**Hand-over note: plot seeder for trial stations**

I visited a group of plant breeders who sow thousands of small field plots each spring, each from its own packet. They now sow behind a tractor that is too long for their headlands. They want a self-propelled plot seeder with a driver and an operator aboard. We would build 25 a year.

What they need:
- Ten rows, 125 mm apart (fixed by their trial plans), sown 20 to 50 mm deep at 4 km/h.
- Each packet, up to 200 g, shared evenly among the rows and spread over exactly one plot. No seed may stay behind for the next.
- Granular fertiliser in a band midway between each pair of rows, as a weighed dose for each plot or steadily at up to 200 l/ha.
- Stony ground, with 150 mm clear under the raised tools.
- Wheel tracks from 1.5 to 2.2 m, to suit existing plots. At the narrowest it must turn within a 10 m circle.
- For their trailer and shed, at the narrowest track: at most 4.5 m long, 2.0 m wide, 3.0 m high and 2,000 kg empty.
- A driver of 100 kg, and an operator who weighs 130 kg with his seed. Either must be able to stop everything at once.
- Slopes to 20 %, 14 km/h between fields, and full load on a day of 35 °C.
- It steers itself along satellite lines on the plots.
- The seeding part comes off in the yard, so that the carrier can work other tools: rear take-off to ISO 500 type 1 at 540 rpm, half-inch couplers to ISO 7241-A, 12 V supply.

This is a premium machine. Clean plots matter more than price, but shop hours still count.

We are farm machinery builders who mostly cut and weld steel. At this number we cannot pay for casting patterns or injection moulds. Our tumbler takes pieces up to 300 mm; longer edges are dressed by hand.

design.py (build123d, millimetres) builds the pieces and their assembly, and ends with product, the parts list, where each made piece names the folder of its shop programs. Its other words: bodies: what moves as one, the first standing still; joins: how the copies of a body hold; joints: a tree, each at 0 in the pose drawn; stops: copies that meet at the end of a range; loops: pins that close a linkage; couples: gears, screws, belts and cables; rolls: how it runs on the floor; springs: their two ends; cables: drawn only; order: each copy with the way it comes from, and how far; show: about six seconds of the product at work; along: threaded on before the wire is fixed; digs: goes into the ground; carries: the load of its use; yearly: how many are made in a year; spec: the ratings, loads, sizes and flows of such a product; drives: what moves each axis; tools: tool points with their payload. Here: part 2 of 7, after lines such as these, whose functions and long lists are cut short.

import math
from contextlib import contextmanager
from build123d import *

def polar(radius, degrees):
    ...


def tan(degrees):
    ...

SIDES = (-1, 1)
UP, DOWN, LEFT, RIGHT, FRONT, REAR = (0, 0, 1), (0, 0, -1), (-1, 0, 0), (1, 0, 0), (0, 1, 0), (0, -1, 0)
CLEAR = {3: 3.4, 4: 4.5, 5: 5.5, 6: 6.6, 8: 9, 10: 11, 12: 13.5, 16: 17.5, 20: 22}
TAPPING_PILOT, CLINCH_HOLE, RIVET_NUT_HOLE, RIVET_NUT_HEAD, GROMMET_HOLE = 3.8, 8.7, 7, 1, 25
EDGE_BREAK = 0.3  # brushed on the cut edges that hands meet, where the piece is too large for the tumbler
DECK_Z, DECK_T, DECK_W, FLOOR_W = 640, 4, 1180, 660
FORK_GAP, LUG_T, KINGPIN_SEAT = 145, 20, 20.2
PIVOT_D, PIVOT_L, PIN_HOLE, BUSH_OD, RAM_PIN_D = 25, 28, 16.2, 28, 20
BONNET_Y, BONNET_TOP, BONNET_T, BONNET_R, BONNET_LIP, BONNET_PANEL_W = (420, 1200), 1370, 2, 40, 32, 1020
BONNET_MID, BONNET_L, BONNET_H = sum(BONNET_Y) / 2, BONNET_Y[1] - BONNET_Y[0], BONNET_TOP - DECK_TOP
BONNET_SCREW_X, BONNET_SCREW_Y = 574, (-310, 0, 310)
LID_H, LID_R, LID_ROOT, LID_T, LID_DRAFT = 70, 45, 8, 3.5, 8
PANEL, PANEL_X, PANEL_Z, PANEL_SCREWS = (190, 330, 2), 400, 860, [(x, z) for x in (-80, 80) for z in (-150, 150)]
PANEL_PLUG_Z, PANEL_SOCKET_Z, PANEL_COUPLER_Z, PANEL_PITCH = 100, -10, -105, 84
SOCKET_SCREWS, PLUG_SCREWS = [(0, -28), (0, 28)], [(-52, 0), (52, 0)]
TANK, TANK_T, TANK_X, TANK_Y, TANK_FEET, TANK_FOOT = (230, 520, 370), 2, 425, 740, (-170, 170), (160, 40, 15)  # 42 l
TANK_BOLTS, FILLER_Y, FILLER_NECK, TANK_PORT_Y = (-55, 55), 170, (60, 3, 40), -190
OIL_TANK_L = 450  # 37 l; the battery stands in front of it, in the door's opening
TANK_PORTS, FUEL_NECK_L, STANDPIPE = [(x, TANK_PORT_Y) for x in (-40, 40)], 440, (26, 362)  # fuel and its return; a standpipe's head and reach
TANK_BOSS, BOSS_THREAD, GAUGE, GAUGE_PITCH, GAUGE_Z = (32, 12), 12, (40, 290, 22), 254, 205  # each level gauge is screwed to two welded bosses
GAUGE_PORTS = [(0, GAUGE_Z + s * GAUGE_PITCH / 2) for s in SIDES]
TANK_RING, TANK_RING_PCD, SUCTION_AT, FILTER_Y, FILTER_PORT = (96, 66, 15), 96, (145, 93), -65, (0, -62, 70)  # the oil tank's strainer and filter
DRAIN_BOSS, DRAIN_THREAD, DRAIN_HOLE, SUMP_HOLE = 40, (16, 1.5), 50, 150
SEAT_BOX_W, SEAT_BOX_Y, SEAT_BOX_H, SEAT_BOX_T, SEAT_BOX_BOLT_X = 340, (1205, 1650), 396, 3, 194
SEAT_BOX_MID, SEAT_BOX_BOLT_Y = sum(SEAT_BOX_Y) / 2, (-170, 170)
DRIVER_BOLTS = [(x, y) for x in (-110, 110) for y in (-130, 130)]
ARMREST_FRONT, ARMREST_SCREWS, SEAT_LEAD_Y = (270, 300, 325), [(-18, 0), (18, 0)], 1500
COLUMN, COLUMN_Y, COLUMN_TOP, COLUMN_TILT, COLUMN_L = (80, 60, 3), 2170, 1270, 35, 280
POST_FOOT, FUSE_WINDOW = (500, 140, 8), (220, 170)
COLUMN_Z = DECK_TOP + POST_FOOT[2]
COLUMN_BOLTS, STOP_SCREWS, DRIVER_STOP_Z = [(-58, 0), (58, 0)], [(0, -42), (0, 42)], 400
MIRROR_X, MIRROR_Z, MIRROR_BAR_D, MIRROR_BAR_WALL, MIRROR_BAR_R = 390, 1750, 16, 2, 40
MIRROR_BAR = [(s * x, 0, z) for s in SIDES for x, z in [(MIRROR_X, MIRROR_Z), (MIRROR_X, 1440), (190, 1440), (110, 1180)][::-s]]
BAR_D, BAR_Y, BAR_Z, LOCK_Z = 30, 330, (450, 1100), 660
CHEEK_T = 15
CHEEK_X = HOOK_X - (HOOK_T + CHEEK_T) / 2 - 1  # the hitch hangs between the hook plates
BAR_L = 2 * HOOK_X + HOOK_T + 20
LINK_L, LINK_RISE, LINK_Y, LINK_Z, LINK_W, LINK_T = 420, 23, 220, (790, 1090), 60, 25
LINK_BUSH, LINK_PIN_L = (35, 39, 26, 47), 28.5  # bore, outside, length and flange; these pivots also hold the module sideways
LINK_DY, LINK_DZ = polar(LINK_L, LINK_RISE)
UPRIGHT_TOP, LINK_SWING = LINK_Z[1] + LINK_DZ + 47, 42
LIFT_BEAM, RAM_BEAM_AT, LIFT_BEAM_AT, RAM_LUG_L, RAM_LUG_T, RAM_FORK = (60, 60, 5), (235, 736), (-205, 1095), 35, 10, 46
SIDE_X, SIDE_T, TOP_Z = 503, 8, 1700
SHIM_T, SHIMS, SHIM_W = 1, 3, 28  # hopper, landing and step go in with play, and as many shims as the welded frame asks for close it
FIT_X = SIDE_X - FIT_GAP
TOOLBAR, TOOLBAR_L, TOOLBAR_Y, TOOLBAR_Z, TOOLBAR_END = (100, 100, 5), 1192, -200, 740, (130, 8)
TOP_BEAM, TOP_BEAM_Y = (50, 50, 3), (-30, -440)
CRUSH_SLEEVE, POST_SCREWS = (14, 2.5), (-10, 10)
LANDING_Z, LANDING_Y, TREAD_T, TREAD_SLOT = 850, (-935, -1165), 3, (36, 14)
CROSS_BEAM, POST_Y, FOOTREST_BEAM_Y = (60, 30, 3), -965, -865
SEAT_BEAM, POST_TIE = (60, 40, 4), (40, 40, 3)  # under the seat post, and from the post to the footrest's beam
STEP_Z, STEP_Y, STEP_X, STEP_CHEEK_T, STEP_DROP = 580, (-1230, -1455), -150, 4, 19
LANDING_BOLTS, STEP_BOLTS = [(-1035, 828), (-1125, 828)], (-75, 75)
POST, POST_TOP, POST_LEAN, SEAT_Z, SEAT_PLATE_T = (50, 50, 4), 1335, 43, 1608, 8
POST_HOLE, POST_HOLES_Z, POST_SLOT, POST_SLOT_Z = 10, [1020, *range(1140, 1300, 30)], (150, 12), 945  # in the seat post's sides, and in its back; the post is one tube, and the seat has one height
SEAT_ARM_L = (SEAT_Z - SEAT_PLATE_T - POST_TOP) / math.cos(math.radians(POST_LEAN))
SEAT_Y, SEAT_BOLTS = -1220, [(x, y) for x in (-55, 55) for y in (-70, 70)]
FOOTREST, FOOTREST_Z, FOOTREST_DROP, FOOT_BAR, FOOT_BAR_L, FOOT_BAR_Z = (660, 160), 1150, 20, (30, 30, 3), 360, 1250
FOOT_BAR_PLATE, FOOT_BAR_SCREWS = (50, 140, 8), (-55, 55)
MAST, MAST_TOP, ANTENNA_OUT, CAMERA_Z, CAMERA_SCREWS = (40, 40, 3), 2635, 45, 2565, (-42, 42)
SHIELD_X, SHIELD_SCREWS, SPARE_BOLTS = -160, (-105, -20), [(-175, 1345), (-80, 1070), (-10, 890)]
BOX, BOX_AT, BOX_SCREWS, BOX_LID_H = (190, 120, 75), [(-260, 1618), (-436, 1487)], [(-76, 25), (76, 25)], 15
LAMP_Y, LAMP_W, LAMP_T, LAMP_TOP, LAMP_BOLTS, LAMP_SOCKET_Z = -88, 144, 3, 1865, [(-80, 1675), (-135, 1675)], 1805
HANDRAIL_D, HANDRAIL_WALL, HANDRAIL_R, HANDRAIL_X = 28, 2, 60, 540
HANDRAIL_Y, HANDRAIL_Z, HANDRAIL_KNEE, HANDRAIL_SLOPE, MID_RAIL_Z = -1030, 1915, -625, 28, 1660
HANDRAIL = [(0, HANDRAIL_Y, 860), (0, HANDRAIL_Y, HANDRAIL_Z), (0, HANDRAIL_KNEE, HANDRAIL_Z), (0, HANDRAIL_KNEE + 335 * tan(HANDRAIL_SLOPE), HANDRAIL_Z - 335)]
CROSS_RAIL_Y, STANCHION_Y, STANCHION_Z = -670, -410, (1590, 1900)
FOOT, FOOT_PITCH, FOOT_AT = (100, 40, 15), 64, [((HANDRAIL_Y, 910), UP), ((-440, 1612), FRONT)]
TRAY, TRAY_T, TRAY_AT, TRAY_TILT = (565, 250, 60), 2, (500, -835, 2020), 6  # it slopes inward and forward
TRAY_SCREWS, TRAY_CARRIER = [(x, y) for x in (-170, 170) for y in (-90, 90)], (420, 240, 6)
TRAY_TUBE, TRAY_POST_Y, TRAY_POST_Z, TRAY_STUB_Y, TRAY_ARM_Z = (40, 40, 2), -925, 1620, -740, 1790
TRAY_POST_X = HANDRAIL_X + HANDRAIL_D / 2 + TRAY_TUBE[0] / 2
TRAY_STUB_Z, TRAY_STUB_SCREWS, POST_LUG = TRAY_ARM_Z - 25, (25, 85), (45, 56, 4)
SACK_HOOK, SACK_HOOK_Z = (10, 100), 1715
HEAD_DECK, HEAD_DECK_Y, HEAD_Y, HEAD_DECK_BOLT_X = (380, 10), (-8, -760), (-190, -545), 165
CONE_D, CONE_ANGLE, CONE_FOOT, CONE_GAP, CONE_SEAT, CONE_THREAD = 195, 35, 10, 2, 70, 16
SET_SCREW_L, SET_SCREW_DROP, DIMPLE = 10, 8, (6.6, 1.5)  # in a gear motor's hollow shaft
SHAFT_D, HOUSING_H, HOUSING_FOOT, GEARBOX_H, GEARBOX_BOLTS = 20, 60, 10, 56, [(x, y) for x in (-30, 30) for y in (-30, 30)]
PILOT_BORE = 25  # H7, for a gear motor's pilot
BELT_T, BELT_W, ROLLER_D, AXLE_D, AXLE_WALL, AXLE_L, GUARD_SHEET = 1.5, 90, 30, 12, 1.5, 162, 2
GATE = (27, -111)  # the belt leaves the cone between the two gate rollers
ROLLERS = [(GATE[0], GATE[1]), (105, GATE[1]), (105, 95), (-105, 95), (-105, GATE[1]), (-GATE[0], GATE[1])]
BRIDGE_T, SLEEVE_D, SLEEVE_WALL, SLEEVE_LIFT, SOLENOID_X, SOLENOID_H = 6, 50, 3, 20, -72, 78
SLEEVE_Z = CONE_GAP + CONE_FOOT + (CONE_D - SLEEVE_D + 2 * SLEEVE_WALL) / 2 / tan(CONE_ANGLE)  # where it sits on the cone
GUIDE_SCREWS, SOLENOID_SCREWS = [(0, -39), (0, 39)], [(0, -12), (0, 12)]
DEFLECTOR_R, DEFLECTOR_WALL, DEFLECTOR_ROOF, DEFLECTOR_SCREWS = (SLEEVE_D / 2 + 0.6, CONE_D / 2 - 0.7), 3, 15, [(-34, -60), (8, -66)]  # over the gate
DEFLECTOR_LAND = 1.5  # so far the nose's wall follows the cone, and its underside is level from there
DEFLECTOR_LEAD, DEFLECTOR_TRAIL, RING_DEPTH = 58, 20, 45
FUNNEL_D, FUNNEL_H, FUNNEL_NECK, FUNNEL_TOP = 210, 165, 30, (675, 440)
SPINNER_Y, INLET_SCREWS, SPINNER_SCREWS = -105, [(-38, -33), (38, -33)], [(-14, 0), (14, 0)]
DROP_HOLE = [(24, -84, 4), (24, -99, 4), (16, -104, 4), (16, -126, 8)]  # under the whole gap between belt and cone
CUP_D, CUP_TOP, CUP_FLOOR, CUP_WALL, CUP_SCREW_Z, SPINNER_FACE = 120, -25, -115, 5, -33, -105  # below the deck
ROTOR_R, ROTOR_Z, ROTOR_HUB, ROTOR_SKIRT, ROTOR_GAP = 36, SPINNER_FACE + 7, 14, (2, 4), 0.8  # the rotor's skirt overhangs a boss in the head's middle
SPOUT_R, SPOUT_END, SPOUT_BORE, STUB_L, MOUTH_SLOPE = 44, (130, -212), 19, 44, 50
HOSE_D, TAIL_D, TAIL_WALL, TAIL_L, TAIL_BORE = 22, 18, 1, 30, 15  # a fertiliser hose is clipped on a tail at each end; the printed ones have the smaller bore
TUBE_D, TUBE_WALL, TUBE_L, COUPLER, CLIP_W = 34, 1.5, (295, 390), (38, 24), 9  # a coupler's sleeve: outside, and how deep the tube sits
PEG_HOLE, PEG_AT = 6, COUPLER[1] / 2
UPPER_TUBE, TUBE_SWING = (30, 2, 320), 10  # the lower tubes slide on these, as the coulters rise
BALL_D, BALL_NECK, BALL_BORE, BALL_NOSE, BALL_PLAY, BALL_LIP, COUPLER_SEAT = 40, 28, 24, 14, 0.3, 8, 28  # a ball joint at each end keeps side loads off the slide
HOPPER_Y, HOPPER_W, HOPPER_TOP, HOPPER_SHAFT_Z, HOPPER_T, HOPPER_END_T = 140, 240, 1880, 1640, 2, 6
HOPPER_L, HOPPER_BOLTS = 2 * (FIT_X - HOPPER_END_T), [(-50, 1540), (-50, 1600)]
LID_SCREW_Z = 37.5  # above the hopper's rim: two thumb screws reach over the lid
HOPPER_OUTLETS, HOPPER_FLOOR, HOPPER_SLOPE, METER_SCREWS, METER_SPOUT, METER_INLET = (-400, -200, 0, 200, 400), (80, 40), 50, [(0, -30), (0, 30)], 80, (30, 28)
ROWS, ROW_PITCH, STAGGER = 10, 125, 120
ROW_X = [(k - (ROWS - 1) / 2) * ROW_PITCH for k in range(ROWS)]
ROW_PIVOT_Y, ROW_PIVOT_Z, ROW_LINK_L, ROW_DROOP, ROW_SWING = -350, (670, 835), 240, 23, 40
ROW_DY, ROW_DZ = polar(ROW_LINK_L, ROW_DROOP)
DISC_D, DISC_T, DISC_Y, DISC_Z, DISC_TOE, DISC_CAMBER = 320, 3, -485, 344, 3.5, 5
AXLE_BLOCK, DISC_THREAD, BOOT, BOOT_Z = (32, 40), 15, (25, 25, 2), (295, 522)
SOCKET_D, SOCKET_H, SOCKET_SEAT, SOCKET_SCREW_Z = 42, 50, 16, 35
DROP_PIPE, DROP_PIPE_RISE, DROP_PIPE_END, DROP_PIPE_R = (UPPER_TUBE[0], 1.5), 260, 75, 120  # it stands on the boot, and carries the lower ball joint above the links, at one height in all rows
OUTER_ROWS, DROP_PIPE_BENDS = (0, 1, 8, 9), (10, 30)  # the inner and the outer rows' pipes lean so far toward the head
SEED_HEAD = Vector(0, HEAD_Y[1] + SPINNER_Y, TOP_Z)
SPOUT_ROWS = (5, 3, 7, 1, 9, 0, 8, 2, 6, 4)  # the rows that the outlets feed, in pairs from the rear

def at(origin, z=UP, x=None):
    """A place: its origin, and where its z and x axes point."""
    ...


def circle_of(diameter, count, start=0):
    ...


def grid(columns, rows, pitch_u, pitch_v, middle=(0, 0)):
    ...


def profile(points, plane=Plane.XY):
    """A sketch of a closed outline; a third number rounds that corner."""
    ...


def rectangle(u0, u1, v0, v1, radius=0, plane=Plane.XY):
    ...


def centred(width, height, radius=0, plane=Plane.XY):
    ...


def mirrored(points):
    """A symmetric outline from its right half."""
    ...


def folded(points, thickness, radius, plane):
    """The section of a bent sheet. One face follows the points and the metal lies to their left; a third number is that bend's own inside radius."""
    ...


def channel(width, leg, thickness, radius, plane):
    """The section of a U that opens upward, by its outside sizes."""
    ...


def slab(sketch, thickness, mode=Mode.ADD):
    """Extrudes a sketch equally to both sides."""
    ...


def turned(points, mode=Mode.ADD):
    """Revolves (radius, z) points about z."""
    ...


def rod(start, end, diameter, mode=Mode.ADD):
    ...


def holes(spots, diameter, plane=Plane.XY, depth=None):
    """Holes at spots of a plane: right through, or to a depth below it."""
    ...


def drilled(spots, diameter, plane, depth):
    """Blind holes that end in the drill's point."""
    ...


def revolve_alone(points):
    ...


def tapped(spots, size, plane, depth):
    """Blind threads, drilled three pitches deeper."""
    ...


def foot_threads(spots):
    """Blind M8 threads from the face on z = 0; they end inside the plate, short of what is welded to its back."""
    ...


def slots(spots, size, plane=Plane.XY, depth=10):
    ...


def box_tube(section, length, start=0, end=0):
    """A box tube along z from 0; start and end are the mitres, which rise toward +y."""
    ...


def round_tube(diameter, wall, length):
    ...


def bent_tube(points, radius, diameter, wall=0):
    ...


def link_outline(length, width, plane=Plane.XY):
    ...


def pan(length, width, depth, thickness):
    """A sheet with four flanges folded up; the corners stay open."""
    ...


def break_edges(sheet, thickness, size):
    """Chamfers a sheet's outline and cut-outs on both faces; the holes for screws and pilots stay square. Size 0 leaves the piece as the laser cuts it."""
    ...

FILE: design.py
def lid_body(inset, margin=0):
    """The lid's outside, or with its wall as the inset the tool under it; it stands on a plate."""
    with BuildPart() as crown:
        sizes = [(size - 2 * (BONNET_LIP - 2 + inset / math.cos(math.radians(LID_DRAFT)))) for size in (DECK_W, BONNET_L)]
        extrude(centred(*sizes, LID_R + 30 - inset), LID_H - inset, taper=LID_DRAFT)
        fillet(crown.edges().group_by(Axis.Z)[-1], LID_R - inset)
        extrude(centred(DECK_W + 2 * margin, BONNET_L + 2 * margin, plane=Plane.XY.offset(LID_T - inset)), -LID_T - margin, dir=UP)
        fillet(crown.faces().filter_by(Plane.XY).sort_by(Axis.Z)[1].inner_wires()[0].edges(), LID_ROOT + inset)
    return crown.part


def make_bonnet_lid():
    with BuildPart() as lid:
        add(lid_body(0))
        add(lid_body(LID_T, 30), mode=Mode.SUBTRACT)
        holes([(s * BONNET_SCREW_X, y) for s in SIDES for y in BONNET_SCREW_Y], CLEAR[8])  # with room for the plastic to swell
        holes([(-TANK_X, TANK_Y + FILLER_Y - BONNET_MID)], FILLER_NECK[0] + 4)  # the fuel neck
    return lid.part


def make_connection_panel(edge=EDGE_BREAK):
    with BuildPart() as panel:
        extrude(centred(*PANEL[:2], 10), PANEL[2])
        extrude(rectangle(-35, 35, PANEL_PLUG_Z - 15, PANEL_PLUG_Z + 15, 3), PANEL[2], mode=Mode.SUBTRACT)
        holes(PANEL_SCREWS, 5.5)
        holes(grid(2, 1, PANEL_PITCH, 0, (0, PANEL_SOCKET_Z)), 26)
        holes(grid(2, 1, PANEL_PITCH, 0, (0, PANEL_COUPLER_Z)), 20.5)
        holes([(x + u, PANEL_SOCKET_Z + v) for x, _ in grid(2, 1, PANEL_PITCH, 0) for u, v in SOCKET_SCREWS] + [(u, PANEL_PLUG_Z) for u, _ in PLUG_SCREWS], TAPPING_PILOT)
        break_edges(panel, PANEL[2], edge)
    return panel.part


def tank_shell(length):
    with BuildPart() as shell:
        slab(channel(length, TANK[2] - TANK_T, TANK_T, 2 * TANK_T, Plane.YZ), TANK[0] - 2 * TANK_T)
        holes([(0, 0)], DRAIN_THREAD[0] + 4)
    return shell.part


def make_tank_shell():
    return tank_shell(TANK[1])


def make_oil_tank_shell():
    return tank_shell(OIL_TANK_L)


def tank_side(length=TANK[1]):
    slab(profile(mirrored([(length / 2, 0, 3 * TANK_T), (length / 2, TANK[2] - TANK_T)]), Plane.YZ), TANK_T)


def make_tank_side():
    with BuildPart() as side:
        tank_side()
    return side.part


def make_gauge_side():
    with BuildPart() as side:
        tank_side()
        holes(GAUGE_PORTS, BOSS_THREAD + 4, Plane.YZ)
    return side.part


def make_suction_side():
    with BuildPart() as side:
        tank_side(OIL_TANK_L)
        holes([SUCTION_AT], TANK_RING[1], Plane.YZ)
    return side.part


def make_cover_side():
    with BuildPart() as side:  # the oil tank's outer side, through which the strainer is drawn
        tank_side(OIL_TANK_L)
        holes([SUCTION_AT], TANK_RING[1], Plane.YZ)
        holes(GAUGE_PORTS, BOSS_THREAD + 4, Plane.YZ)
    return side.part


def tank_top(length=TANK[1]):
    extrude(centred(TANK[0], length), TANK_T)
    holes([(0, FILLER_Y)], FILLER_NECK[0] - 2 * FILLER_NECK[1])


def make_tank_top():
    with BuildPart() as top:
        tank_top()
        holes(TANK_PORTS, BOSS_THREAD + 4)
    return top.part


def make_oil_tank_top():
    with BuildPart() as top:
        tank_top(OIL_TANK_L)
        holes([(0, FILTER_Y)], TANK_RING[1])
    return top.part


TANK_RING_BOLTS = circle_of(TANK_RING_PCD, 4, 45)


def make_tank_ring():
    with BuildPart() as ring:  # the suction flange, the cover or the filter lies on z = 0
        side, bore, thickness = TANK_RING
        extrude(centred(side, side, 14), thickness)
        holes([(0, 0)], bore)
        foot_threads(TANK_RING_BOLTS)
    return ring.part


def make_drain_boss():
    with BuildPart() as boss:
        rod((0, 0, 0), (0, 0, TANK_FOOT[2]), DRAIN_BOSS)
        holes([(0, 0)], DRAIN_THREAD[0])
    return boss.part


def make_tank_boss():
    with BuildPart() as boss:  # it is welded all round; a seal bears on its turned face
        rod((0, 0, 0), (0, 0, TANK_BOSS[1]), TANK_BOSS[0])
        holes([(0, 0)], BOSS_THREAD)
    return boss.part


def make_tank_foot():
    with BuildPart() as foot:
        extrude(centred(*TANK_FOOT[:2], 5), TANK_FOOT[2])
        foot_threads([(x, 0) for x in TANK_BOLTS])
    return foot.part


def make_filler_neck():
    with BuildPart() as neck:
        round_tube(*FILLER_NECK)
    return neck.part


def make_fuel_neck():
    with BuildPart() as neck:  # it rises through the bonnet's lid
        round_tube(*FILLER_NECK[:2], FUEL_NECK_L)
    return neck.part


SEAT_BOX_L = SEAT_BOX_Y[1] - SEAT_BOX_Y[0]


def make_seat_box_top(edge=EDGE_BREAK):
    with BuildPart() as top:
        t, half = SEAT_BOX_T, SEAT_BOX_L / 2
        slab(folded([(half, 0), (half, SEAT_BOX_H), (-half, SEAT_BOX_H)], t, t, Plane.YZ), SEAT_BOX_W - 2 * t)
        holes(DRIVER_BOLTS, CLEAR[8])
        holes([(0, SEAT_LEAD_Y - SEAT_BOX_MID)], GROMMET_HOLE)
        slab(rectangle(-FUSE_WINDOW[0] / 2, FUSE_WINDOW[0] / 2, 20, 20 + FUSE_WINDOW[1], 15, Plane.XZ), 2 * SEAT_BOX_L, Mode.SUBTRACT)  # for the fuses and the isolator's key
        break_edges(top, t, edge)
    return top.part


def make_seat_box_side(edge=EDGE_BREAK):
    with BuildPart() as side:
        t, inside = SEAT_BOX_T, SEAT_BOX_W / 2 - SEAT_BOX_T
        slab(folded([(inside, SEAT_BOX_H), (inside, 0), (SEAT_BOX_BOLT_X + 22, 0)], t, t, Plane.XZ), SEAT_BOX_L)
        holes([(SEAT_BOX_BOLT_X, y) for y in SEAT_BOX_BOLT_Y], CLEAR[8])
        break_edges(side, t, edge)
    return side.part


def make_steering_post():
    with BuildPart() as post:
        box_tube(COLUMN, COLUMN_TOP - COLUMN_Z, end=COLUMN_TILT)
        wall = Plane.XZ.offset(COLUMN[1] / 2)
        holes([(0, DRIVER_STOP_Z + z) for _, z in STOP_SCREWS], RIVET_NUT_HOLE, wall, COLUMN[2])
        holes([(0, DRIVER_STOP_Z)], 14, wall, COLUMN[2])  # for the stop button's lead
    return post.part


def make_steering_plate():
    with BuildPart() as plate:
        extrude(centred(150, 100, 10), 6)
        holes(COLUMN_BOLTS, CLEAR[8])
        slots([(0, 0)], (72, 34))  # the hoses come up inside the post
    return plate.part


def make_mirror_bar():
    with BuildPart() as bar:
        bent_tube(MIRROR_BAR, MIRROR_BAR_R, MIRROR_BAR_D, MIRROR_BAR_WALL)
    return bar.part


# ---------------------------------------------------------------- hitch and lift


def make_hitch_cheek():
    with BuildPart() as cheek:
        front, rear = BAR_Y + 38, LINK_Y - 40
        slab(profile([(front, BAR_Z[0] - 38, 30), (front, BAR_Z[1] + 38, 30), (rear, BAR_Z[1] + 38, 35), (rear, 680, 60), (BAR_Y - 38, BAR_Z[0] - 38, 30)], Plane.YZ), CHEEK_T)
        holes([(BAR_Y, z) for z in BAR_Z], BAR_D + 0.3, Plane.YZ)
        holes([(LINK_Y, z) for z in LINK_Z], KINGPIN_SEAT, Plane.YZ)
        holes([(BAR_Y, LOCK_Z)], CLEAR[16], Plane.YZ)
    return cheek.part


def make_hitch_bar():
    with BuildPart() as bar:
        rod((0, 0, 0), (0, 0, BAR_L), BAR_D)
    return bar.part


def make_lift_beam():
    with BuildPart() as beam:
        box_tube(LIFT_BEAM, 2 * CHEEK_X - CHEEK_T)
    return beam.part


def make_ram_lug():
    with BuildPart() as lug:
        slab(profile([(RAM_LUG_L, -24), (RAM_LUG_L, 24), (-24, 24, 24), (-24, -24, 24)], Plane.YZ), RAM_LUG_T)
        holes([(0, 0)], RAM_PIN_D, Plane.YZ)  # H7, each pair reamed in line after welding
    return lug.part


def make_lift_link(edge=EDGE_BREAK):
    with BuildPart() as link:
        slab(link_outline(LINK_L, LINK_W), LINK_T)
        holes([(0, 0), (LINK_L, 0)], LINK_BUSH[1])  # H7, for the bushes
        break_edges(link, LINK_T, edge)
    return link.part


def make_upright(edge=EDGE_BREAK):
    with BuildPart() as plate:
        y, foot, top = LINK_Y - LINK_DY, TOOLBAR_Z + TOOLBAR[1] / 2, UPRIGHT_TOP
        slab(profile([(TOOLBAR_Y - 42, foot), (TOOLBAR_Y + 42, foot), (y + 38, 900, 60), (y + 38, top, 8), (y - 40, top, 8), (TOOLBAR_Y - 48, 1140, 60)], Plane.YZ), CHEEK_T)
        holes([(y, z + LINK_DZ) for z in LINK_Z], KINGPIN_SEAT, Plane.YZ)
        break_edges(plate, CHEEK_T, edge)
    return plate.part


# ---------------------------------------------------------------- module frame, stairs, seat post


def foot_bolts():
    return [(y + way[1] * s * FOOT_PITCH / 2, z + way[2] * s * FOOT_PITCH / 2) for (y, z), way in FOOT_AT for s in SIDES]


def side_plate():
    """A leg down to the toolbar, and the stringer of the stairs."""
    stringer = [(0, TOP_Z, 8), (-505, TOP_Z, 15), (-1170, 830, 8), (-1170, 805, 8), (-925, 805, 15), (-470, 1415, 40), (-425, 1465, 40), (-245, 1465, 30)]
    leg = [(-72, 815, 15), (-275, 815, 15), (-275, 665, 15), (-120, 665, 40), (45, 765, 30), (55, 1060, 200), (-18, 1470, 100), (0, 1520, 100)]
    slab(profile(stringer + leg, Plane.YZ), SIDE_T)
    seat = Plane.YZ.shift_origin((0, TOOLBAR_Y, TOOLBAR_Z))
    slab(centred(TOOLBAR[0] + 0.4, TOOLBAR[1] + 0.4, 2 * TOOLBAR[2], seat), SIDE_T, Mode.SUBTRACT)
    holes(LANDING_BOLTS + foot_bolts() + HOPPER_BOLTS, CLEAR[8], Plane.YZ)


def make_right_side_plate(edge=EDGE_BREAK):
    with BuildPart() as plate:
        side_plate()
        break_edges(plate, SIDE_T, edge)
    return plate.part


def make_left_side_plate(edge=EDGE_BREAK):
    with BuildPart() as plate:
        side_plate()
        holes(LAMP_BOLTS + SPARE_BOLTS, 8, Plane.YZ)
        holes([(y + u, z + v) for y, z in BOX_AT for u, v in BOX_SCREWS], 4, Plane.YZ)
        break_edges(plate, SIDE_T, edge)
    return plate.part


def make_toolbar():
    with BuildPart() as bar:
        box_tube(TOOLBAR, TOOLBAR_L)
    return bar.part


def make_toolbar_end():
    with BuildPart() as end:  # the socket takes a 50 mm bar for track looseners or markers
        slab(centred(TOOLBAR_END[0], TOOLBAR_END[0], 10, Plane.YZ), TOOLBAR_END[1])
        slab(centred(51, 51, 4, Plane.YZ), TOOLBAR_END[1], Mode.SUBTRACT)
    return end.part


def top_beam():
    box_tube(TOP_BEAM, 2 * SIDE_X)
    holes([(0, SIDE_X + s * HEAD_DECK_BOLT_X) for s in SIDES], CRUSH_SLEEVE[0] + 0.2, Plane.XZ)


def make_crush_sleeve():
    with BuildPart() as sleeve:
        round_tube(*CRUSH_SLEEVE, TOP_BEAM[1])
    return sleeve.part


def make_front_beam():
    with BuildPart() as beam:
        top_beam()
    return beam.part


def make_rear_beam():
    with BuildPart() as beam:
        top_beam()
        back = Plane.YZ.offset(TOP_BEAM[2] - TOP_BEAM[0] / 2)
        holes([(0, SIDE_X + SHIELD_X + x) for x in SHIELD_SCREWS], RIVET_NUT_HOLE, back, TOP_BEAM[2])
    return beam.part


def make_motor_shield():
    with BuildPart() as shield:
        slab(profile([(-140, 20, 4), (-140, -140, 4), (140, -140, 4), (140, -70, 4), (40, 20, 4)], Plane.XZ), 2)
        slots([(x, -12) for x in SHIELD_SCREWS], (24 + CLEAR[5], CLEAR[5], 90), Plane.XZ)
    return shield.part


def make_cross_beam():
    with BuildPart() as beam:
        box_tube(CROSS_BEAM, 2 * SIDE_X)
    return beam.part


def make_seat_beam():
    with BuildPart() as beam:
        box_tube(SEAT_BEAM, 2 * SIDE_X)
    return beam.part


def make_post_tie():
    with BuildPart() as tie:
        box_tube(POST_TIE, FOOTREST_BEAM_Y + CROSS_BEAM[0] / 2 - POST_Y - POST[1] / 2)
    return tie.part


def make_landing_rib():
    with BuildPart() as rib:
        rear, top, (back, front) = LANDING_Y[1] + 12, LANDING_Z - TREAD_T, (POST_Y + s * SEAT_BEAM[0] / 2 for s in SIDES)
        seat = [(back, top), (back, top - SEAT_BEAM[1]), (front, top - SEAT_BEAM[1])]  # it reaches under the beam
        slab(profile([(rear, top), *seat, (front, 785, 5), (back, 770, 40), (rear, 810)], Plane.YZ), SIDE_T)
        holes(LANDING_BOLTS, CLEAR[8], Plane.YZ)
    return rib.part


def make_landing(edge=EDGE_BREAK):
    with BuildPart() as landing:
        t, (front, rear) = TREAD_T, LANDING_Y
        ends = POST_Y - SEAT_BEAM[0] / 2 - 6  # the end flanges begin behind the beam
        extrude(folded([(FIT_X, -42), (FIT_X, 0), (-FIT_X, 0), (-FIT_X, -42)], t, t, Plane.XZ.offset(-ends)), ends - rear - 3 * t)
        slab(folded([(front, 0), (rear, 0), (rear, -35)], t, t, Plane.YZ), 2 * (FIT_X - 3 * t))
        slab(rectangle(-POST[0] / 2 - 8, POST[0] / 2 + 8, POST_Y - POST[1] / 2 - 8, front + 10, 5), 4 * t, Mode.SUBTRACT)
        slots([(x, y) for x, y in grid(17, 6, 56, 34, (0, (front + rear) / 2)) if abs(x) > 60 or y < ends - 20], TREAD_SLOT)
        holes([(y, z - LANDING_Z) for y, z in LANDING_BOLTS], CLEAR[8], Plane.YZ)
        break_edges(landing, t, edge)
    return landing.part


def shim(bolts):
    with BuildPart() as strip:
        pitch = math.dist(*bolts)
        extrude(centred(pitch + SHIM_W, SHIM_W, 4), SHIM_T)
        holes(grid(2, 1, pitch, 0), CLEAR[10])
    return strip.part


def make_stair_shim():
    return shim(LANDING_BOLTS)


def make_hopper_shim():
    return shim(HOPPER_BOLTS)

STEP_W = STEP_X - (TREAD_T + STEP_CHEEK_T - FIT_X)


def make_step_cheek(edge=EDGE_BREAK):
    with BuildPart() as cheek:
        notch = [(LANDING_Y[1] + 9, 843), (LANDING_Y[1] + 9, 811, 3), (LANDING_Y[1] - 5, 811, 3), (LANDING_Y[1] - 5, 843)]  # clears the landing's edge
        slab(profile([(-960, 801, 3), (-1003, 801), (-1003, 843, 3), *notch, (-1232, 843, 5), (-1480, 546, 5), (-1217, 546, 10)], Plane.YZ), STEP_CHEEK_T)
        holes(LANDING_BOLTS + [(sum(STEP_Y) / 2 + y, STEP_Z - STEP_DROP) for y in STEP_BOLTS], CLEAR[8], Plane.YZ)
        break_edges(cheek, STEP_CHEEK_T, edge)
    return cheek.part


def make_step(edge=EDGE_BREAK):
    with BuildPart() as step:
        pan(STEP_W, STEP_Y[0] - STEP_Y[1], 32, TREAD_T)
        slots(grid(5, 6, 60, 32), TREAD_SLOT)
        holes([(y, STEP_DROP) for y in STEP_BOLTS], CLEAR[8], Plane.YZ)
        break_edges(step, TREAD_T, edge)
    return step.part


POST_Z = LANDING_Z - TREAD_T
POST_SLEEVES = [(x, FOOTREST_Z - FOOTREST_DROP) for x in POST_SCREWS] + [(0, FOOT_BAR_Z + z) for z in FOOT_BAR_SCREWS]


def make_seat_post():
    with BuildPart() as post:
        box_tube(POST, POST_TOP - POST_Z, end=POST_LEAN / 2)
        holes([(x, z - POST_Z) for x, z in POST_SLEEVES], CRUSH_SLEEVE[0] + 0.2, Plane.XZ)
        for s in SIDES:
            with Locations(*[at((s * POST[0] / 2, 0, z - POST_Z), (s, 0, 0)) for z in POST_HOLES_Z]):
                CounterSinkHole(POST_HOLE / 2, POST_HOLE / 2 + EDGE_BREAK, 2 * POST[2], 90)
        slots([(0, POST_SLOT_Z - POST_Z)], (*POST_SLOT, 90), Plane.XZ.offset(POST[1] / 2))
    return post.part


def make_seat_arm():
    with BuildPart() as arm:
        box_tube(POST, SEAT_ARM_L, start=-POST_LEAN / 2, end=-POST_LEAN)
    return arm.part


def make_seat_plate():
    with BuildPart() as plate:
        extrude(centred(160, 200, 10), SEAT_PLATE_T)
        holes(SEAT_BOLTS, CLEAR[8])
    return plate.part


def make_footrest(edge=EDGE_BREAK):
    with BuildPart() as rest:
        slab(folded([(FOOTREST[1], -30), (FOOTREST[1], 0), (0, 0), (0, -FOOTREST_DROP - 12)], TREAD_T, TREAD_T, Plane.YZ), FOOTREST[0])
        slots(grid(11, 4, 56, 32, (0, FOOTREST[1] / 2)), TREAD_SLOT)
        holes([(x, -FOOTREST_DROP) for x in POST_SCREWS], CLEAR[8], Plane.XZ, TREAD_T)
        break_edges(rest, TREAD_T, edge)
    return rest.part


def make_foot_bar():
    with BuildPart() as bar:
        box_tube(FOOT_BAR, FOOT_BAR_L)
        chamfer(bar.faces().filter_by(Plane.XY).edges(), EDGE_BREAK)
    return bar.part


def make_foot_bar_plate():
    with BuildPart() as plate:
        extrude(centred(*FOOT_BAR_PLATE[:2], 8), FOOT_BAR_PLATE[2])
        holes([(0, z) for z in FOOT_BAR_SCREWS], CLEAR[8])
    return plate.part


def make_mast():
    with BuildPart() as mast:
        box_tube(MAST, MAST_TOP - TOP_Z)
        holes([(0, CAMERA_Z - TOP_Z + z) for z in CAMERA_SCREWS], RIVET_NUT_HOLE, Plane.XZ.offset(MAST[1] / 2), MAST[2])
    return mast.part


def make_mast_cap():
    with BuildPart() as cap:
        extrude(rectangle(-28, 28, -ANTENNA_OUT - 28, 28, 10), 6)
        holes([(0, -ANTENNA_OUT)], CLEAR[16])
    return cap.part


def make_lamp_bracket(edge=EDGE_BREAK):
    with BuildPart() as bracket:
        slab(folded([(118, LAMP_TOP), (0, LAMP_TOP), (0, LAMP_BOLTS[0][1] - 18)], LAMP_T, 4, Plane.XZ), LAMP_W)
        holes([(y - LAMP_Y, z) for y, z in LAMP_BOLTS], CLEAR[8], Plane.YZ)
        holes([(0, LAMP_SOCKET_Z)], 26, Plane.YZ)
        holes([(0, LAMP_SOCKET_Z + z) for _, z in SOCKET_SCREWS], TAPPING_PILOT, Plane.YZ)
        holes([(60, -30), (60, 30)], CLEAR[5])
        holes([(60, 0)], 12)
        break_edges(bracket, LAMP_T, edge)
    return bracket.part


# ---------------------------------------------------------------- handrails and trays


def make_handrail():
    with BuildPart() as rail:
        bent_tube(HANDRAIL, HANDRAIL_R, HANDRAIL_D, HANDRAIL_WALL)
    return rail.part


MID_RAIL_L = HANDRAIL_KNEE + (HANDRAIL_Z - MID_RAIL_Z) * tan(HANDRAIL_SLOPE) - HANDRAIL_D / 2 / math.cos(math.radians(HANDRAIL_SLOPE)) - HANDRAIL_Y - HANDRAIL_D / 2


def make_mid_rail():
    with BuildPart() as rail:
        round_tube(HANDRAIL_D, HANDRAIL_WALL, MID_RAIL_L + HANDRAIL_D)
        split(bisect_by=Plane((0, 0, MID_RAIL_L), z_dir=(0, tan(HANDRAIL_SLOPE), 1)), keep=Keep.BOTTOM)
    return rail.part


def make_cross_rail():
    with BuildPart() as rail:
        round_tube(HANDRAIL_D, HANDRAIL_WALL, 2 * HANDRAIL_X + HANDRAIL_D)
    return rail.part


def make_stanchion():
    with BuildPart() as post:
        round_tube(HANDRAIL_D, HANDRAIL_WALL, STANCHION_Z[1] - STANCHION_Z[0])
    return post.part


def make_rail_foot():
    with BuildPart() as foot:
        extrude(centred(*FOOT[:2], 8), FOOT[2])
        foot_threads(grid(2, 1, FOOT_PITCH, 0))
    return foot.part


def make_sack_hook():
    with BuildPart() as hook:
        rod((0, 0, 0), (0, 0, SACK_HOOK[1]), SACK_HOOK[0])
    return hook.part


TRAY_NORMAL = Vector(-tan(TRAY_TILT), tan(TRAY_TILT), 1)


def under_tray(x, y):
    """The height of the right tray carrier's underside."""
    return TRAY_AT[2] + (x - TRAY_AT[0] - y + TRAY_AT[1]) * tan(TRAY_TILT) - TRAY_CARRIER[2] * TRAY_NORMAL.length


TRAY_POST_L = under_tray(TRAY_POST_X, TRAY_POST_Y) - TRAY_POST_Z


def make_tray_post():
    with BuildPart() as post:
        box_tube(TRAY_TUBE, TRAY_POST_L + TRAY_TUBE[0])
        chamfer(post.edges().group_by(Axis.Z)[0], EDGE_BREAK)  # the open lower end
        split(bisect_by=Plane((0, 0, TRAY_POST_L), z_dir=TRAY_NORMAL), keep=Keep.BOTTOM)
        holes([(0, TRAY_ARM_Z - TRAY_POST_Z + z) for _, z in STOP_SCREWS], RIVET_NUT_HOLE, Plane.YZ.offset(TRAY_TUBE[2] - TRAY_TUBE[0] / 2), TRAY_TUBE[2])  # for the stop button
    return post.part


def make_tray_arm():
    with BuildPart() as arm:
        box_tube(TRAY_TUBE, TRAY_STUB_Y - TRAY_POST_Y - TRAY_TUBE[0])
    return arm.part


def make_tray_stub():
    with BuildPart() as stub:
        box_tube(TRAY_TUBE, 150)
        holes([(0, z) for z in TRAY_STUB_SCREWS], RIVET_NUT_HOLE, Plane.YZ.offset(TRAY_TUBE[0] / 2), TRAY_TUBE[2])
    return stub.part


def make_post_lug():
    with BuildPart() as lug:  # it ties a tray post's foot to the mid rail
        length, height, thickness = POST_LUG
        slab(profile([(0, -height / 2), (0, height / 2), (-length, height / 2, 12), (-length, -height / 2, 12)], Plane.YZ), thickness)
    return lug.part


def make_tray_gusset():
    with BuildPart() as gusset:
        slab(profile([(558, 1880, 5), (680, 1880, 20), (735, 1930, 20), *[(x, under_tray(x, TRAY_STUB_Y - TRAY_TUBE[0] / 2)) for x in (690, 558)]], Plane.XZ), 6)
        holes([(625, 1975)], 12, Plane.XZ)
    return gusset.part


def make_tray_carrier(edge=EDGE_BREAK):
    with BuildPart() as plate:
        extrude(centred(*TRAY_CARRIER[:2], 15), -TRAY_CARRIER[2])
        holes(TRAY_SCREWS, 6)
        break_edges(plate, TRAY_CARRIER[2], edge)
    return plate.part


def make_packet_tray(edge=EDGE_BREAK):
    with BuildPart() as tray:
        pan(*TRAY, TRAY_T)
        holes(TRAY_SCREWS, CLEAR[6])
        break_edges(tray, TRAY_T, edge)
    return tray.part


# ---------------------------------------------------------------- metering heads


def make_head_deck(edge=EDGE_BREAK):
    with BuildPart() as deck:
        extrude(rectangle(-HEAD_DECK[0] / 2, HEAD_DECK[0] / 2, *HEAD_DECK_Y[::-1], 20), -HEAD_DECK[1])
        slab(rectangle(-28, 28, TOP_BEAM_Y[0] - 28, 20, 6), 3 * HEAD_DECK[1], Mode.SUBTRACT)  # round the mast
        holes([(s * HEAD_DECK_BOLT_X, y) for s in SIDES for y in TOP_BEAM_Y], CLEAR[8])
        for y in HEAD_Y:
            holes([(0, y)], PILOT_BORE)
            slab(profile(mirrored([(u, y + v, r) for u, v, r in DROP_HOLE])), 3 * HEAD_DECK[1], Mode.SUBTRACT)
            holes([(u, y + v) for u, v in ROLLERS], 8)
            holes([(u, y + v) for u, v in GEARBOX_BOLTS] + [(u, y + SPINNER_Y + v) for u, v in INLET_SCREWS], CLEAR[6])
        break_edges(deck, HEAD_DECK[1], edge)
    return deck.part


# The turned pieces, as (radius, z) from their free ends
HOUSING_OUTSIDE = [(29, HOUSING_H), (30, HOUSING_H - 1), (30, HOUSING_FOOT), (52, HOUSING_FOOT), (52, 0)]
HOUSING_BORE = [(24, HOUSING_H), (23.49, HOUSING_H - 0.5), (23.49, HOUSING_H - 14), (21.5, HOUSING_H - 14), (20.99, HOUSING_H - 14.5), (20.99, 6), (18.5, 6), (18.5, 0)]  # N7, for a 6204 above a 6004
SHAFT_ENDS = (-HEAD_DECK[1] - GEARBOX_H - 16, CONE_SEAT + 24)
SHAFT_GROUND = [(SHAFT_D - 0.02, SHAFT_ENDS[0], 4), (SHAFT_D + 0.01, 4, HOUSING_H)]  # diameter, from, to: g6 in the gear motor, k5 in the bearings
SHAFT_COLLAR, SHAFT_RELIEF, SHAFT_DIMPLE_Z = 26, (CONE_THREAD / 2 - 1.5, CONE_SEAT + 4), -HEAD_DECK[1] - GEARBOX_H - SET_SCREW_DROP
SHAFT_TIP = [(SHAFT_RELIEF[0], SHAFT_ENDS[1]), (CONE_THREAD / 2, SHAFT_ENDS[1] - 1.5)]
CONE_TIP, CONE_THREAD_DEPTH = CONE_GAP + CONE_FOOT + (CONE_D / 2 - 4) / tan(CONE_ANGLE), 28
CONE_OUTSIDE = [(4, CONE_TIP), (CONE_D / 2, CONE_GAP + CONE_FOOT), (CONE_D / 2, CONE_GAP)]
CONE_HOLLOW = [(60, CONE_GAP), (60, 24), (34, 24), (34, CONE_SEAT)]
ROLLER_BORE, ROLLER_FLANGE, ROLLER_TRACK, ROLLER_L = AXLE_D + 0.3, ROLLER_D + 5, (CONE_GAP - 0.7, CONE_GAP + BELT_W), AXLE_L - 1
ROLLER_NECK = [(10, ROLLER_L), (10, ROLLER_TRACK[1] + 3), (ROLLER_FLANGE / 2, ROLLER_TRACK[1] + 3)]
GUIDE_H, GUIDE_FOOT = 70, 6
GUIDE_OUTSIDE = [(31, GUIDE_H), (32, GUIDE_H - 1), (32, GUIDE_FOOT), (47, GUIDE_FOOT), (47, 0)]
GUIDE_BORE = [(SLEEVE_D / 2 + 1.15, GUIDE_H), (SLEEVE_D / 2 + 0.15, GUIDE_H - 1), (SLEEVE_D / 2 + 0.15, 0)]
INLET_SPIGOT, INLET_END, INLET_THREADS = CUP_D / 2 - CUP_WALL - 0.2, -42, (13, 10)
INLET_OUTSIDE = [(INLET_SPIGOT - 1, INLET_END), (INLET_SPIGOT, INLET_END + 1), (INLET_SPIGOT, CUP_TOP), (CUP_D / 2, CUP_TOP), (CUP_D / 2, 0)]
INLET_BORE = [(38, 0), (11, INLET_END + 10), (11, INLET_END)]
BUSH_BORE, BUSH_SEAT, BUSH_FLANGE = SHAFT_D + 0.2, (PILOT_BORE / 2, -HOPPER_END_T - 0.3), (18, 8)
BUSH_BARB = [(BUSH_SEAT[0] - 0.4, BUSH_SEAT[1] - 3), (BUSH_SEAT[0] + 0.35, BUSH_SEAT[1] - 0.8)]


def make_bearing_housing():
    with BuildPart() as housing:
        turned(HOUSING_OUTSIDE + HOUSING_BORE[::-1])
        holes(GEARBOX_BOLTS, CLEAR[6])
    return housing.part


def make_cone_shaft():
    with BuildPart() as shaft:
        (low, top), (root, neck) = SHAFT_ENDS, SHAFT_RELIEF
        journal = [(d / 2, max(z, low + 1)) for d, *span in SHAFT_GROUND for z in span]
        collar = [(SHAFT_COLLAR / 2, HOUSING_H), (SHAFT_COLLAR / 2, CONE_SEAT), (root, CONE_SEAT), (root, neck), (CONE_THREAD / 2, neck)]
        turned([(0, low), (SHAFT_D / 2 - 1, low), *journal, *collar, *SHAFT_TIP[::-1], (0, top)])
        drilled([(0, SHAFT_DIMPLE_Z)], DIMPLE[0], Plane.YZ.offset(SHAFT_D / 2), DIMPLE[1])
    return shaft.part


def make_cone():
    with BuildPart() as cone:
        turned([(0, CONE_TIP), *CONE_OUTSIDE, *CONE_HOLLOW, (0, CONE_SEAT)])
        tapped([(0, 0)], CONE_THREAD, Plane(at((0, 0, CONE_SEAT), DOWN)), CONE_THREAD_DEPTH)  # the drive draws it tight on the shaft's collar
    return cone.part


def make_roller_axle():
    with BuildPart() as axle:
        round_tube(AXLE_D, AXLE_WALL, AXLE_L)
    return axle.part


def make_belt_roller():
    with BuildPart() as roller:
        turned([(0, ROLLER_L), *ROLLER_NECK, (ROLLER_FLANGE / 2, 0), (0, 0)])
        revolve(rectangle(ROLLER_D / 2, ROLLER_D, *ROLLER_TRACK, 0, Plane.XZ), Axis.Z, mode=Mode.SUBTRACT)  # the flanges guide the belt
        holes([(0, 0)], ROLLER_BORE)
    return roller.part


def make_bridge():
    with BuildPart() as bridge:
        extrude(rectangle(-117, 117, GATE[1] - 12, ROLLERS[2][1] + 12, 10), BRIDGE_T)
        holes([(0, 0)], SLEEVE_D + 4)
        holes(ROLLERS, CLEAR[8])
        holes(GUIDE_SCREWS, 5)
        holes([(SOLENOID_X + x, y) for x, y in SOLENOID_SCREWS], CLEAR[4])
        holes(DEFLECTOR_SCREWS, CLEAR[5])
        extrude(rectangle(50, 95, -80, 70, 15), BRIDGE_T, mode=Mode.SUBTRACT)  # a window on to the belt
    return bridge.part


def make_deflector():
    """It keeps the falling seed from the gate. The wall after the gate shuts the groove from the cone to the belt. The wall before it has a window
    for the turning ring, and stands so far back that the ring's end comes to rest where the belt still lies on the cone."""
    with BuildPart() as deflector:
        sector, (nose, tail), foot = DEFLECTOR_LEAD + DEFLECTOR_TRAIL, DEFLECTOR_R, CONE_GAP + CONE_FOOT
        first_wall, middle = Plane.XZ.rotated((0, 0, -90 - DEFLECTOR_LEAD)), Plane.XY.rotated((0, 0, sector / 2 - DEFLECTOR_LEAD))
        top, land, toe = [(r, foot + (CONE_D / 2 - r) / tan(CONE_ANGLE) + 1.2) for r in (nose, nose + DEFLECTOR_LAND, tail - 0.8)]
        revolve(profile([top, toe, (tail, toe[1]), (tail, AXLE_L), (nose, AXLE_L)], first_wall), Axis.Z, sector)
        apex = DEFLECTOR_WALL / math.sin(math.radians(sector / 2))
        for inner, height in ((nose + DEFLECTOR_WALL, AXLE_L - DEFLECTOR_ROOF), (nose / 2, land[1])):  # the hollow, and the blunt lower edge of the nose's wall
            extrude(profile(mirrored([((r - apex) * tan(sector / 2), -r) for r in (tail + 10, inner)]), middle), height, dir=UP, mode=Mode.SUBTRACT)
        slab(rectangle(nose, tail + 1, 0, foot + RING_DEPTH, 0, first_wall), 4 * DEFLECTOR_WALL, Mode.SUBTRACT)
        holes(DEFLECTOR_SCREWS, TAPPING_PILOT)
        holes(GUIDE_SCREWS[:1], CLEAR[6], Plane.XY.offset(AXLE_L), 3)  # room for the screw's tip
    return deflector.part


def make_wind_guard():
    with BuildPart() as guard:
        out, down = polar(62, 75)
        front, rear, half = ROLLERS[2][1] + 18, GATE[1] - 45, 130
        extrude(folded([(-half - out, -down), (-half, 0), (half, 0), (half + out, -down)], GUARD_SHEET, 4, Plane.XZ.offset(8 - front)), front - rear - 16)
        slab(folded([(rear - 50, -50), (rear, 0), (front, 0), (front + out, -down)], GUARD_SHEET, 4, Plane.YZ), 2 * half - 16)
        extrude(rectangle(SOLENOID_X - 25, 50, -78, 50, 20), GUARD_SHEET, mode=Mode.SUBTRACT)
        holes(ROLLERS, CLEAR[8])
    return guard.part


def make_sleeve_guide():
    with BuildPart() as guide:
        turned(GUIDE_OUTSIDE + GUIDE_BORE[::-1])
        holes(GUIDE_SCREWS, CLEAR[5])
    return guide.part


def sleeve_length(head):
    return round(FUNNEL_TOP[head] - FUNNEL_H + FUNNEL_NECK - SLEEVE_Z)


def make_long_sleeve():
    with BuildPart() as sleeve:
        round_tube(SLEEVE_D, SLEEVE_WALL, sleeve_length(0))
    return sleeve.part


def make_short_sleeve():
    with BuildPart() as sleeve:
        round_tube(SLEEVE_D, SLEEVE_WALL, sleeve_length(1))
    return sleeve.part


def make_sleeve_arm():
    with BuildPart() as arm:
        extrude(profile([(36, 46, 30), (SOLENOID_X - 12, 12, 10), (SOLENOID_X - 12, -12, 10), (36, -46, 30)]), 6)
        holes([(0, 0)], SLEEVE_D + 0.3)
        holes([(SOLENOID_X, 0)], CLEAR[6])
    return arm.part


def make_funnel():
    with BuildPart() as funnel:
        socket, throat, r = SLEEVE_D / 2 + 0.15, SLEEVE_D / 2 - SLEEVE_WALL, FUNNEL_D / 2
        turned([(socket, 0), (socket + 4, 0), (socket + 4, FUNNEL_NECK + 2), (r - 4, FUNNEL_H - 5), (r, FUNNEL_H - 5), (r, FUNNEL_H), (r - 5, FUNNEL_H), (throat, FUNNEL_NECK + 2), (throat, FUNNEL_NECK), (socket, FUNNEL_NECK)])
    return funnel.part


def make_spinner_inlet():
    with BuildPart() as inlet:
        turned(INLET_OUTSIDE + INLET_BORE)
        tapped(INLET_SCREWS, 6, Plane.XY, INLET_THREADS[0])
        for s in SIDES:
            tapped([(0, 0)], 5, Plane(at((s * INLET_SPIGOT, 0, CUP_SCREW_Z), (s, 0, 0))), INLET_THREADS[1])
    return inlet.part


def boot_top(row):
    return Vector(ROW_X[row], DISC_Y - AXLE_BLOCK[1] / 2 - BOOT[1] / 2 - STAGGER * (row % 2), BOOT_Z[1])


def drop_pipe_line(outer):
    out, up = polar(DROP_PIPE_END, 90 - DROP_PIPE_BENDS[outer])
    return [(0, 0, 0), (0, 0, DROP_PIPE_RISE), (out, 0, DROP_PIPE_RISE + up)]


def drop_pipe_mouth(outer):
    """Its z points down the pipe, and its x across the bend's plane."""
    _, knee, end = map(Vector, drop_pipe_line(outer))
    return at(end, knee - end, FRONT)


def spout_angle(row):
    return -90 + (18 + 36 * (SPOUT_ROWS.index(row) // 2)) * (1 if ROW_X[row] > 0 else -1)


def spout_knee(row):
    return SEED_HEAD + Vector(*polar(SPOUT_END[0], spout_angle(row)), SPOUT_END[1])


def drop_pipe_place(row):
    return at(boot_top(row) + (0, 0, SOCKET_SEAT), UP, spout_knee(row) - boot_top(row))


def lower_ball(row):
    """The middle of the ball joint on a row's drop pipe."""
    return drop_pipe_place(row) * drop_pipe_mouth(row in OUTER_ROWS) * Location((0, 0, -COUPLER_SEAT))


def seed_spouts():
    """For each row: the angle of its outlet, and the way of its stub, which aims at the lower ball joint with the arm level."""
    return {row: (spout_angle(row), (lower_ball(row).position + (0, ROW_DY - ROW_LINK_L, ROW_DZ) - spout_knee(row)).normalized()) for row in range(ROWS)}


def outlet_mouths(angles):
    """A ring of steep funnels that meet in ridges, round a boss that fills the room under the rotor: nothing stays for the next plot."""
    with BuildPart() as ring:
        wall, throat, top = CUP_D / 2 - CUP_WALL, 7, ROTOR_Z + ROTOR_HUB - ROTOR_GAP
        depth = (math.dist((SPOUT_R, 0), polar(wall, 180 / len(angles))) + 1 - throat) * tan(MOUTH_SLOPE)
        rod((0, 0, CUP_FLOOR - 1), (0, 0, CUP_FLOOR + depth), 2 * wall + 1)
        for angle in angles:
            with Locations((*polar(SPOUT_R, angle), CUP_FLOOR)):
                Cone(throat, throat + (depth + 1) / tan(MOUTH_SLOPE), depth + 1, align=(Align.CENTER, Align.CENTER, Align.MIN), rotation=(0, 0, angle), mode=Mode.SUBTRACT)
        rod((0, 0, CUP_FLOOR - 1), (0, 0, top), 2 * (ROTOR_R - ROTOR_SKIRT[0] - ROTOR_GAP))
        rod((0, 0, top), (0, 0, 0), 2 * ROTOR_R, Mode.SUBTRACT)
    return ring.part


def outlet_head(spouts, stub, bore):
    """Each spout ends in a copy of the stub, which stands on its knee."""
    with BuildPart() as head:
        turned([(0, CUP_FLOOR - CUP_WALL), (CUP_D / 2, CUP_FLOOR - CUP_WALL), (CUP_D / 2, CUP_TOP), (0, CUP_TOP)])
        runs = [(Vector(*polar(SPOUT_R, angle), CUP_FLOOR), Vector(*polar(SPOUT_END[0], angle), SPOUT_END[1]), way) for angle, way in spouts]
        for root, knee, way in runs:
            rod(root, knee, SPOUT_BORE + 6)
            add(stub.moved(at(knee, way)))
            with Locations(knee):
                Sphere(17)
        holes([(0, 0)], CUP_D - 2 * CUP_WALL, Plane.XY.offset(CUP_TOP), CUP_TOP - CUP_FLOOR)
        add(outlet_mouths([angle for angle, _ in spouts]))
        for root, knee, way in runs:
            rod(root + (root - knee).normalized() * 6, knee, SPOUT_BORE, Mode.SUBTRACT)
            rod(knee, knee + way * (STUB_L + BALL_D / 2), bore, Mode.SUBTRACT)
            with Locations(knee):
                Sphere(max(bore, SPOUT_BORE) / 2 + 0.5, mode=Mode.SUBTRACT)
        holes([(0, 0)], 44, Plane.XY.offset(SPINNER_FACE), 30)  # the motor's recess
        holes([(0, 0)], 18)
        holes(SPINNER_SCREWS, CLEAR[4])
        holes(SPINNER_SCREWS, 8, Plane.XY, -SPINNER_FACE - CUP_WALL)
        holes([(0, CUP_SCREW_Z)], CLEAR[5], Plane.YZ)
    return head.part


def ball_end(length):
    """A neck along z, with a ball at that length whose far side is cut off."""
    with BuildPart() as end:
        rod((0, 0, 0), (0, 0, length), BALL_NECK)
        with Locations((0, 0, length)):
            Sphere(BALL_D / 2)
        split(bisect_by=Plane.XY.offset(length + BALL_NOSE), keep=Keep.BOTTOM)
    return end.part


def barbed_tail(length):
    """A printed tail along z, for a fertiliser hose."""
    r = TAIL_D / 2
    return revolve_alone([(0, 0), (r, 0), (r, length - 5), (r + 0.5, length - 5), (r - 0.5, length), (0, length)])


def make_seed_head():
    return outlet_head(list(seed_spouts().values()), ball_end(STUB_L), BALL_BORE)


FERTILISER_SPOUTS = (162, 234, 90, 306, 18)  # to the legs, from the left


def make_fertiliser_head():
    return outlet_head([(angle, Vector(DOWN)) for angle in FERTILISER_SPOUTS], barbed_tail(STUB_L), TAIL_BORE)


ROTOR_BORE = (5.9, 16)


def make_spinner_rotor():
    with BuildPart() as rotor:  # a 120 degree cone with four vanes
        inner, hem, rim = ROTOR_R - ROTOR_SKIRT[0], ROTOR_HUB - ROTOR_SKIRT[1], ROTOR_HUB + 3
        turned([(0, 0), (8, 0), (8, ROTOR_HUB), (inner, ROTOR_HUB), (inner, hem), (ROTOR_R, hem), (ROTOR_R, rim), (0, rim + ROTOR_R / tan(60))])
        with PolarLocations(23, 4):
            with Locations((0, 0, 24)):
                Box(24, 3, 16)
        drilled([(0, 0)], ROTOR_BORE[0], Plane(at((0, 0, 0), DOWN)), ROTOR_BORE[1])  # pressed on the knurl of the motor's shaft
    return rotor.part


def make_short_seed_tube():
    with BuildPart() as tube:
        round_tube(TUBE_D, TUBE_WALL, TUBE_L[0])
    return tube.part


def make_long_seed_tube():
    with BuildPart() as tube:
        round_tube(TUBE_D, TUBE_WALL, TUBE_L[1])
    return tube.part


def make_upper_seed_tube():
    with BuildPart() as tube:
        round_tube(*UPPER_TUBE)
        holes([(0, PEG_AT)], PEG_HOLE, Plane.YZ)
    return tube.part


def drop_pipe(outer):
    with BuildPart() as pipe:
        bent_tube(drop_pipe_line(outer), DROP_PIPE_R, *DROP_PIPE)
        peg = on(drop_pipe_mouth(outer), 0, 0, PEG_AT)
        holes([(peg.X, peg.Z)], PEG_HOLE, Plane.XZ)
    return pipe.part


def make_inner_drop_pipe():
    return drop_pipe(False)


def make_outer_drop_pipe():
    return drop_pipe(True)


def make_tube_coupler():
    """A ball about the origin; the lower seed tube is bonded into its sleeve with epoxy. The seed runs toward +z."""
    with BuildPart() as coupler:
        r, bore, seat, mouth = COUPLER[0] / 2 + 1, TUBE_D / 2 + 0.1, -COUPLER_SEAT, -COUPLER_SEAT - COUPLER[1]
        add(ball_end(COUPLER_SEAT).moved(Location((0, 0, seat))))
        turned([(0, mouth), (r, mouth), (r, seat + 2), (BALL_NECK / 2 - 1, seat + 9), (0, seat + 9)])
        turned([(0, mouth), (bore + 0.5, mouth), (bore, mouth + 1), (bore, seat), (TUBE_D / 2 - TUBE_WALL, seat), (BALL_BORE / 2, seat + 7), (BALL_BORE / 2, BALL_D), (0, BALL_D)], Mode.SUBTRACT)
    return coupler.part


def make_cup_half():
    """Two of these close round a ball at the origin, and a clip binds them on the tube into which their funnel leads. Each has a peg that sits in the tube's wall."""
    with BuildPart() as half:
        r, cup, tube, seat, end = COUPLER[0] / 2, (BALL_D + BALL_PLAY) / 2, UPPER_TUBE[0] / 2, COUPLER_SEAT, COUPLER_SEAT + COUPLER[1]
        turned([(0, -BALL_LIP), (cup + 3, -BALL_LIP), (cup + 3, 8), (r, seat - 4), (r, end), (0, end)])
        Sphere(cup, rotation=(0, 0, 180), mode=Mode.SUBTRACT)
        turned([(0, 0), (cup - 3, 0), (cup - 3, BALL_NOSE + 2), (tube - UPPER_TUBE[1], seat), (tube, seat), (tube, end), (0, end)], Mode.SUBTRACT)
        split(bisect_by=Plane.YZ.offset(0.3))
        rod((tube - DROP_PIPE[1], 0, seat + PEG_AT), (tube + 1, 0, seat + PEG_AT), PEG_HOLE - 0.2)
    return half.part


# ---------------------------------------------------------------- granule hopper, about its shaft


def make_hopper_trough():
    with BuildPart() as trough:
        half, top, (width, floor) = HOPPER_W / 2, HOPPER_TOP - HOPPER_SHAFT_Z, HOPPER_FLOOR
        knee = floor + (half - width / 2) * tan(HOPPER_SLOPE)
        slab(folded([(-half, top), (-half, knee), (-width / 2, floor), (width / 2, floor), (half, knee), (half, top)], HOPPER_T, 2 * HOPPER_T, Plane.YZ), HOPPER_L)
        for x in HOPPER_OUTLETS:
            extrude(centred(*METER_INLET, 3, Plane.XY.shift_origin((x, 0, 0))), floor + HOPPER_T, mode=Mode.SUBTRACT)
        holes([(x, y) for x in HOPPER_OUTLETS for _, y in METER_SCREWS], CLEAR[5])
    return trough.part


def make_hopper_end(edge=EDGE_BREAK):
    with BuildPart() as end:
        half, top = HOPPER_W / 2 + 8, HOPPER_TOP - HOPPER_SHAFT_Z
        lugs = [(y - HOPPER_Y, z - HOPPER_SHAFT_Z) for y, z in HOPPER_BOLTS]
        leg = [(-half, -10, 15), (lugs[1][0] - 22, lugs[1][1] + 22, 10), (lugs[0][0] - 22, lugs[0][1] - 22, 10), (-half, lugs[0][1] - 22, 30)]
        slab(profile([(half + 50, -70, 10), (half + 50, 60, 10), (half, 150, 30), (half, top + 8, 5), (0, top + 68, 200), (-half, top + 8, 5), *leg], Plane.YZ), HOPPER_END_T)
        holes([(0, 0)], PILOT_BORE, Plane.YZ)
        holes(lugs, CLEAR[8], Plane.YZ)
        holes([(0, top + LID_SCREW_Z)], 6, Plane.YZ)
        holes([spot for spot in GEARBOX_BOLTS if spot[1] < 0], CLEAR[6], Plane.YZ)
        break_edges(end, HOPPER_END_T, edge)
    return end.part

def make_hopper_lid(edge=EDGE_BREAK):
    with BuildPart() as lid:
        half = HOPPER_W / 2 + 2.5
        slab(folded([(-half, -20), (-half, 0), (20 - half, 0), (0, 48, 160), (half - 20, 0), (half, 0), (half, -20)], HOPPER_T, HOPPER_T, Plane.YZ), HOPPER_L - 2)
        break_edges(lid, HOPPER_T, edge)
    return lid.part
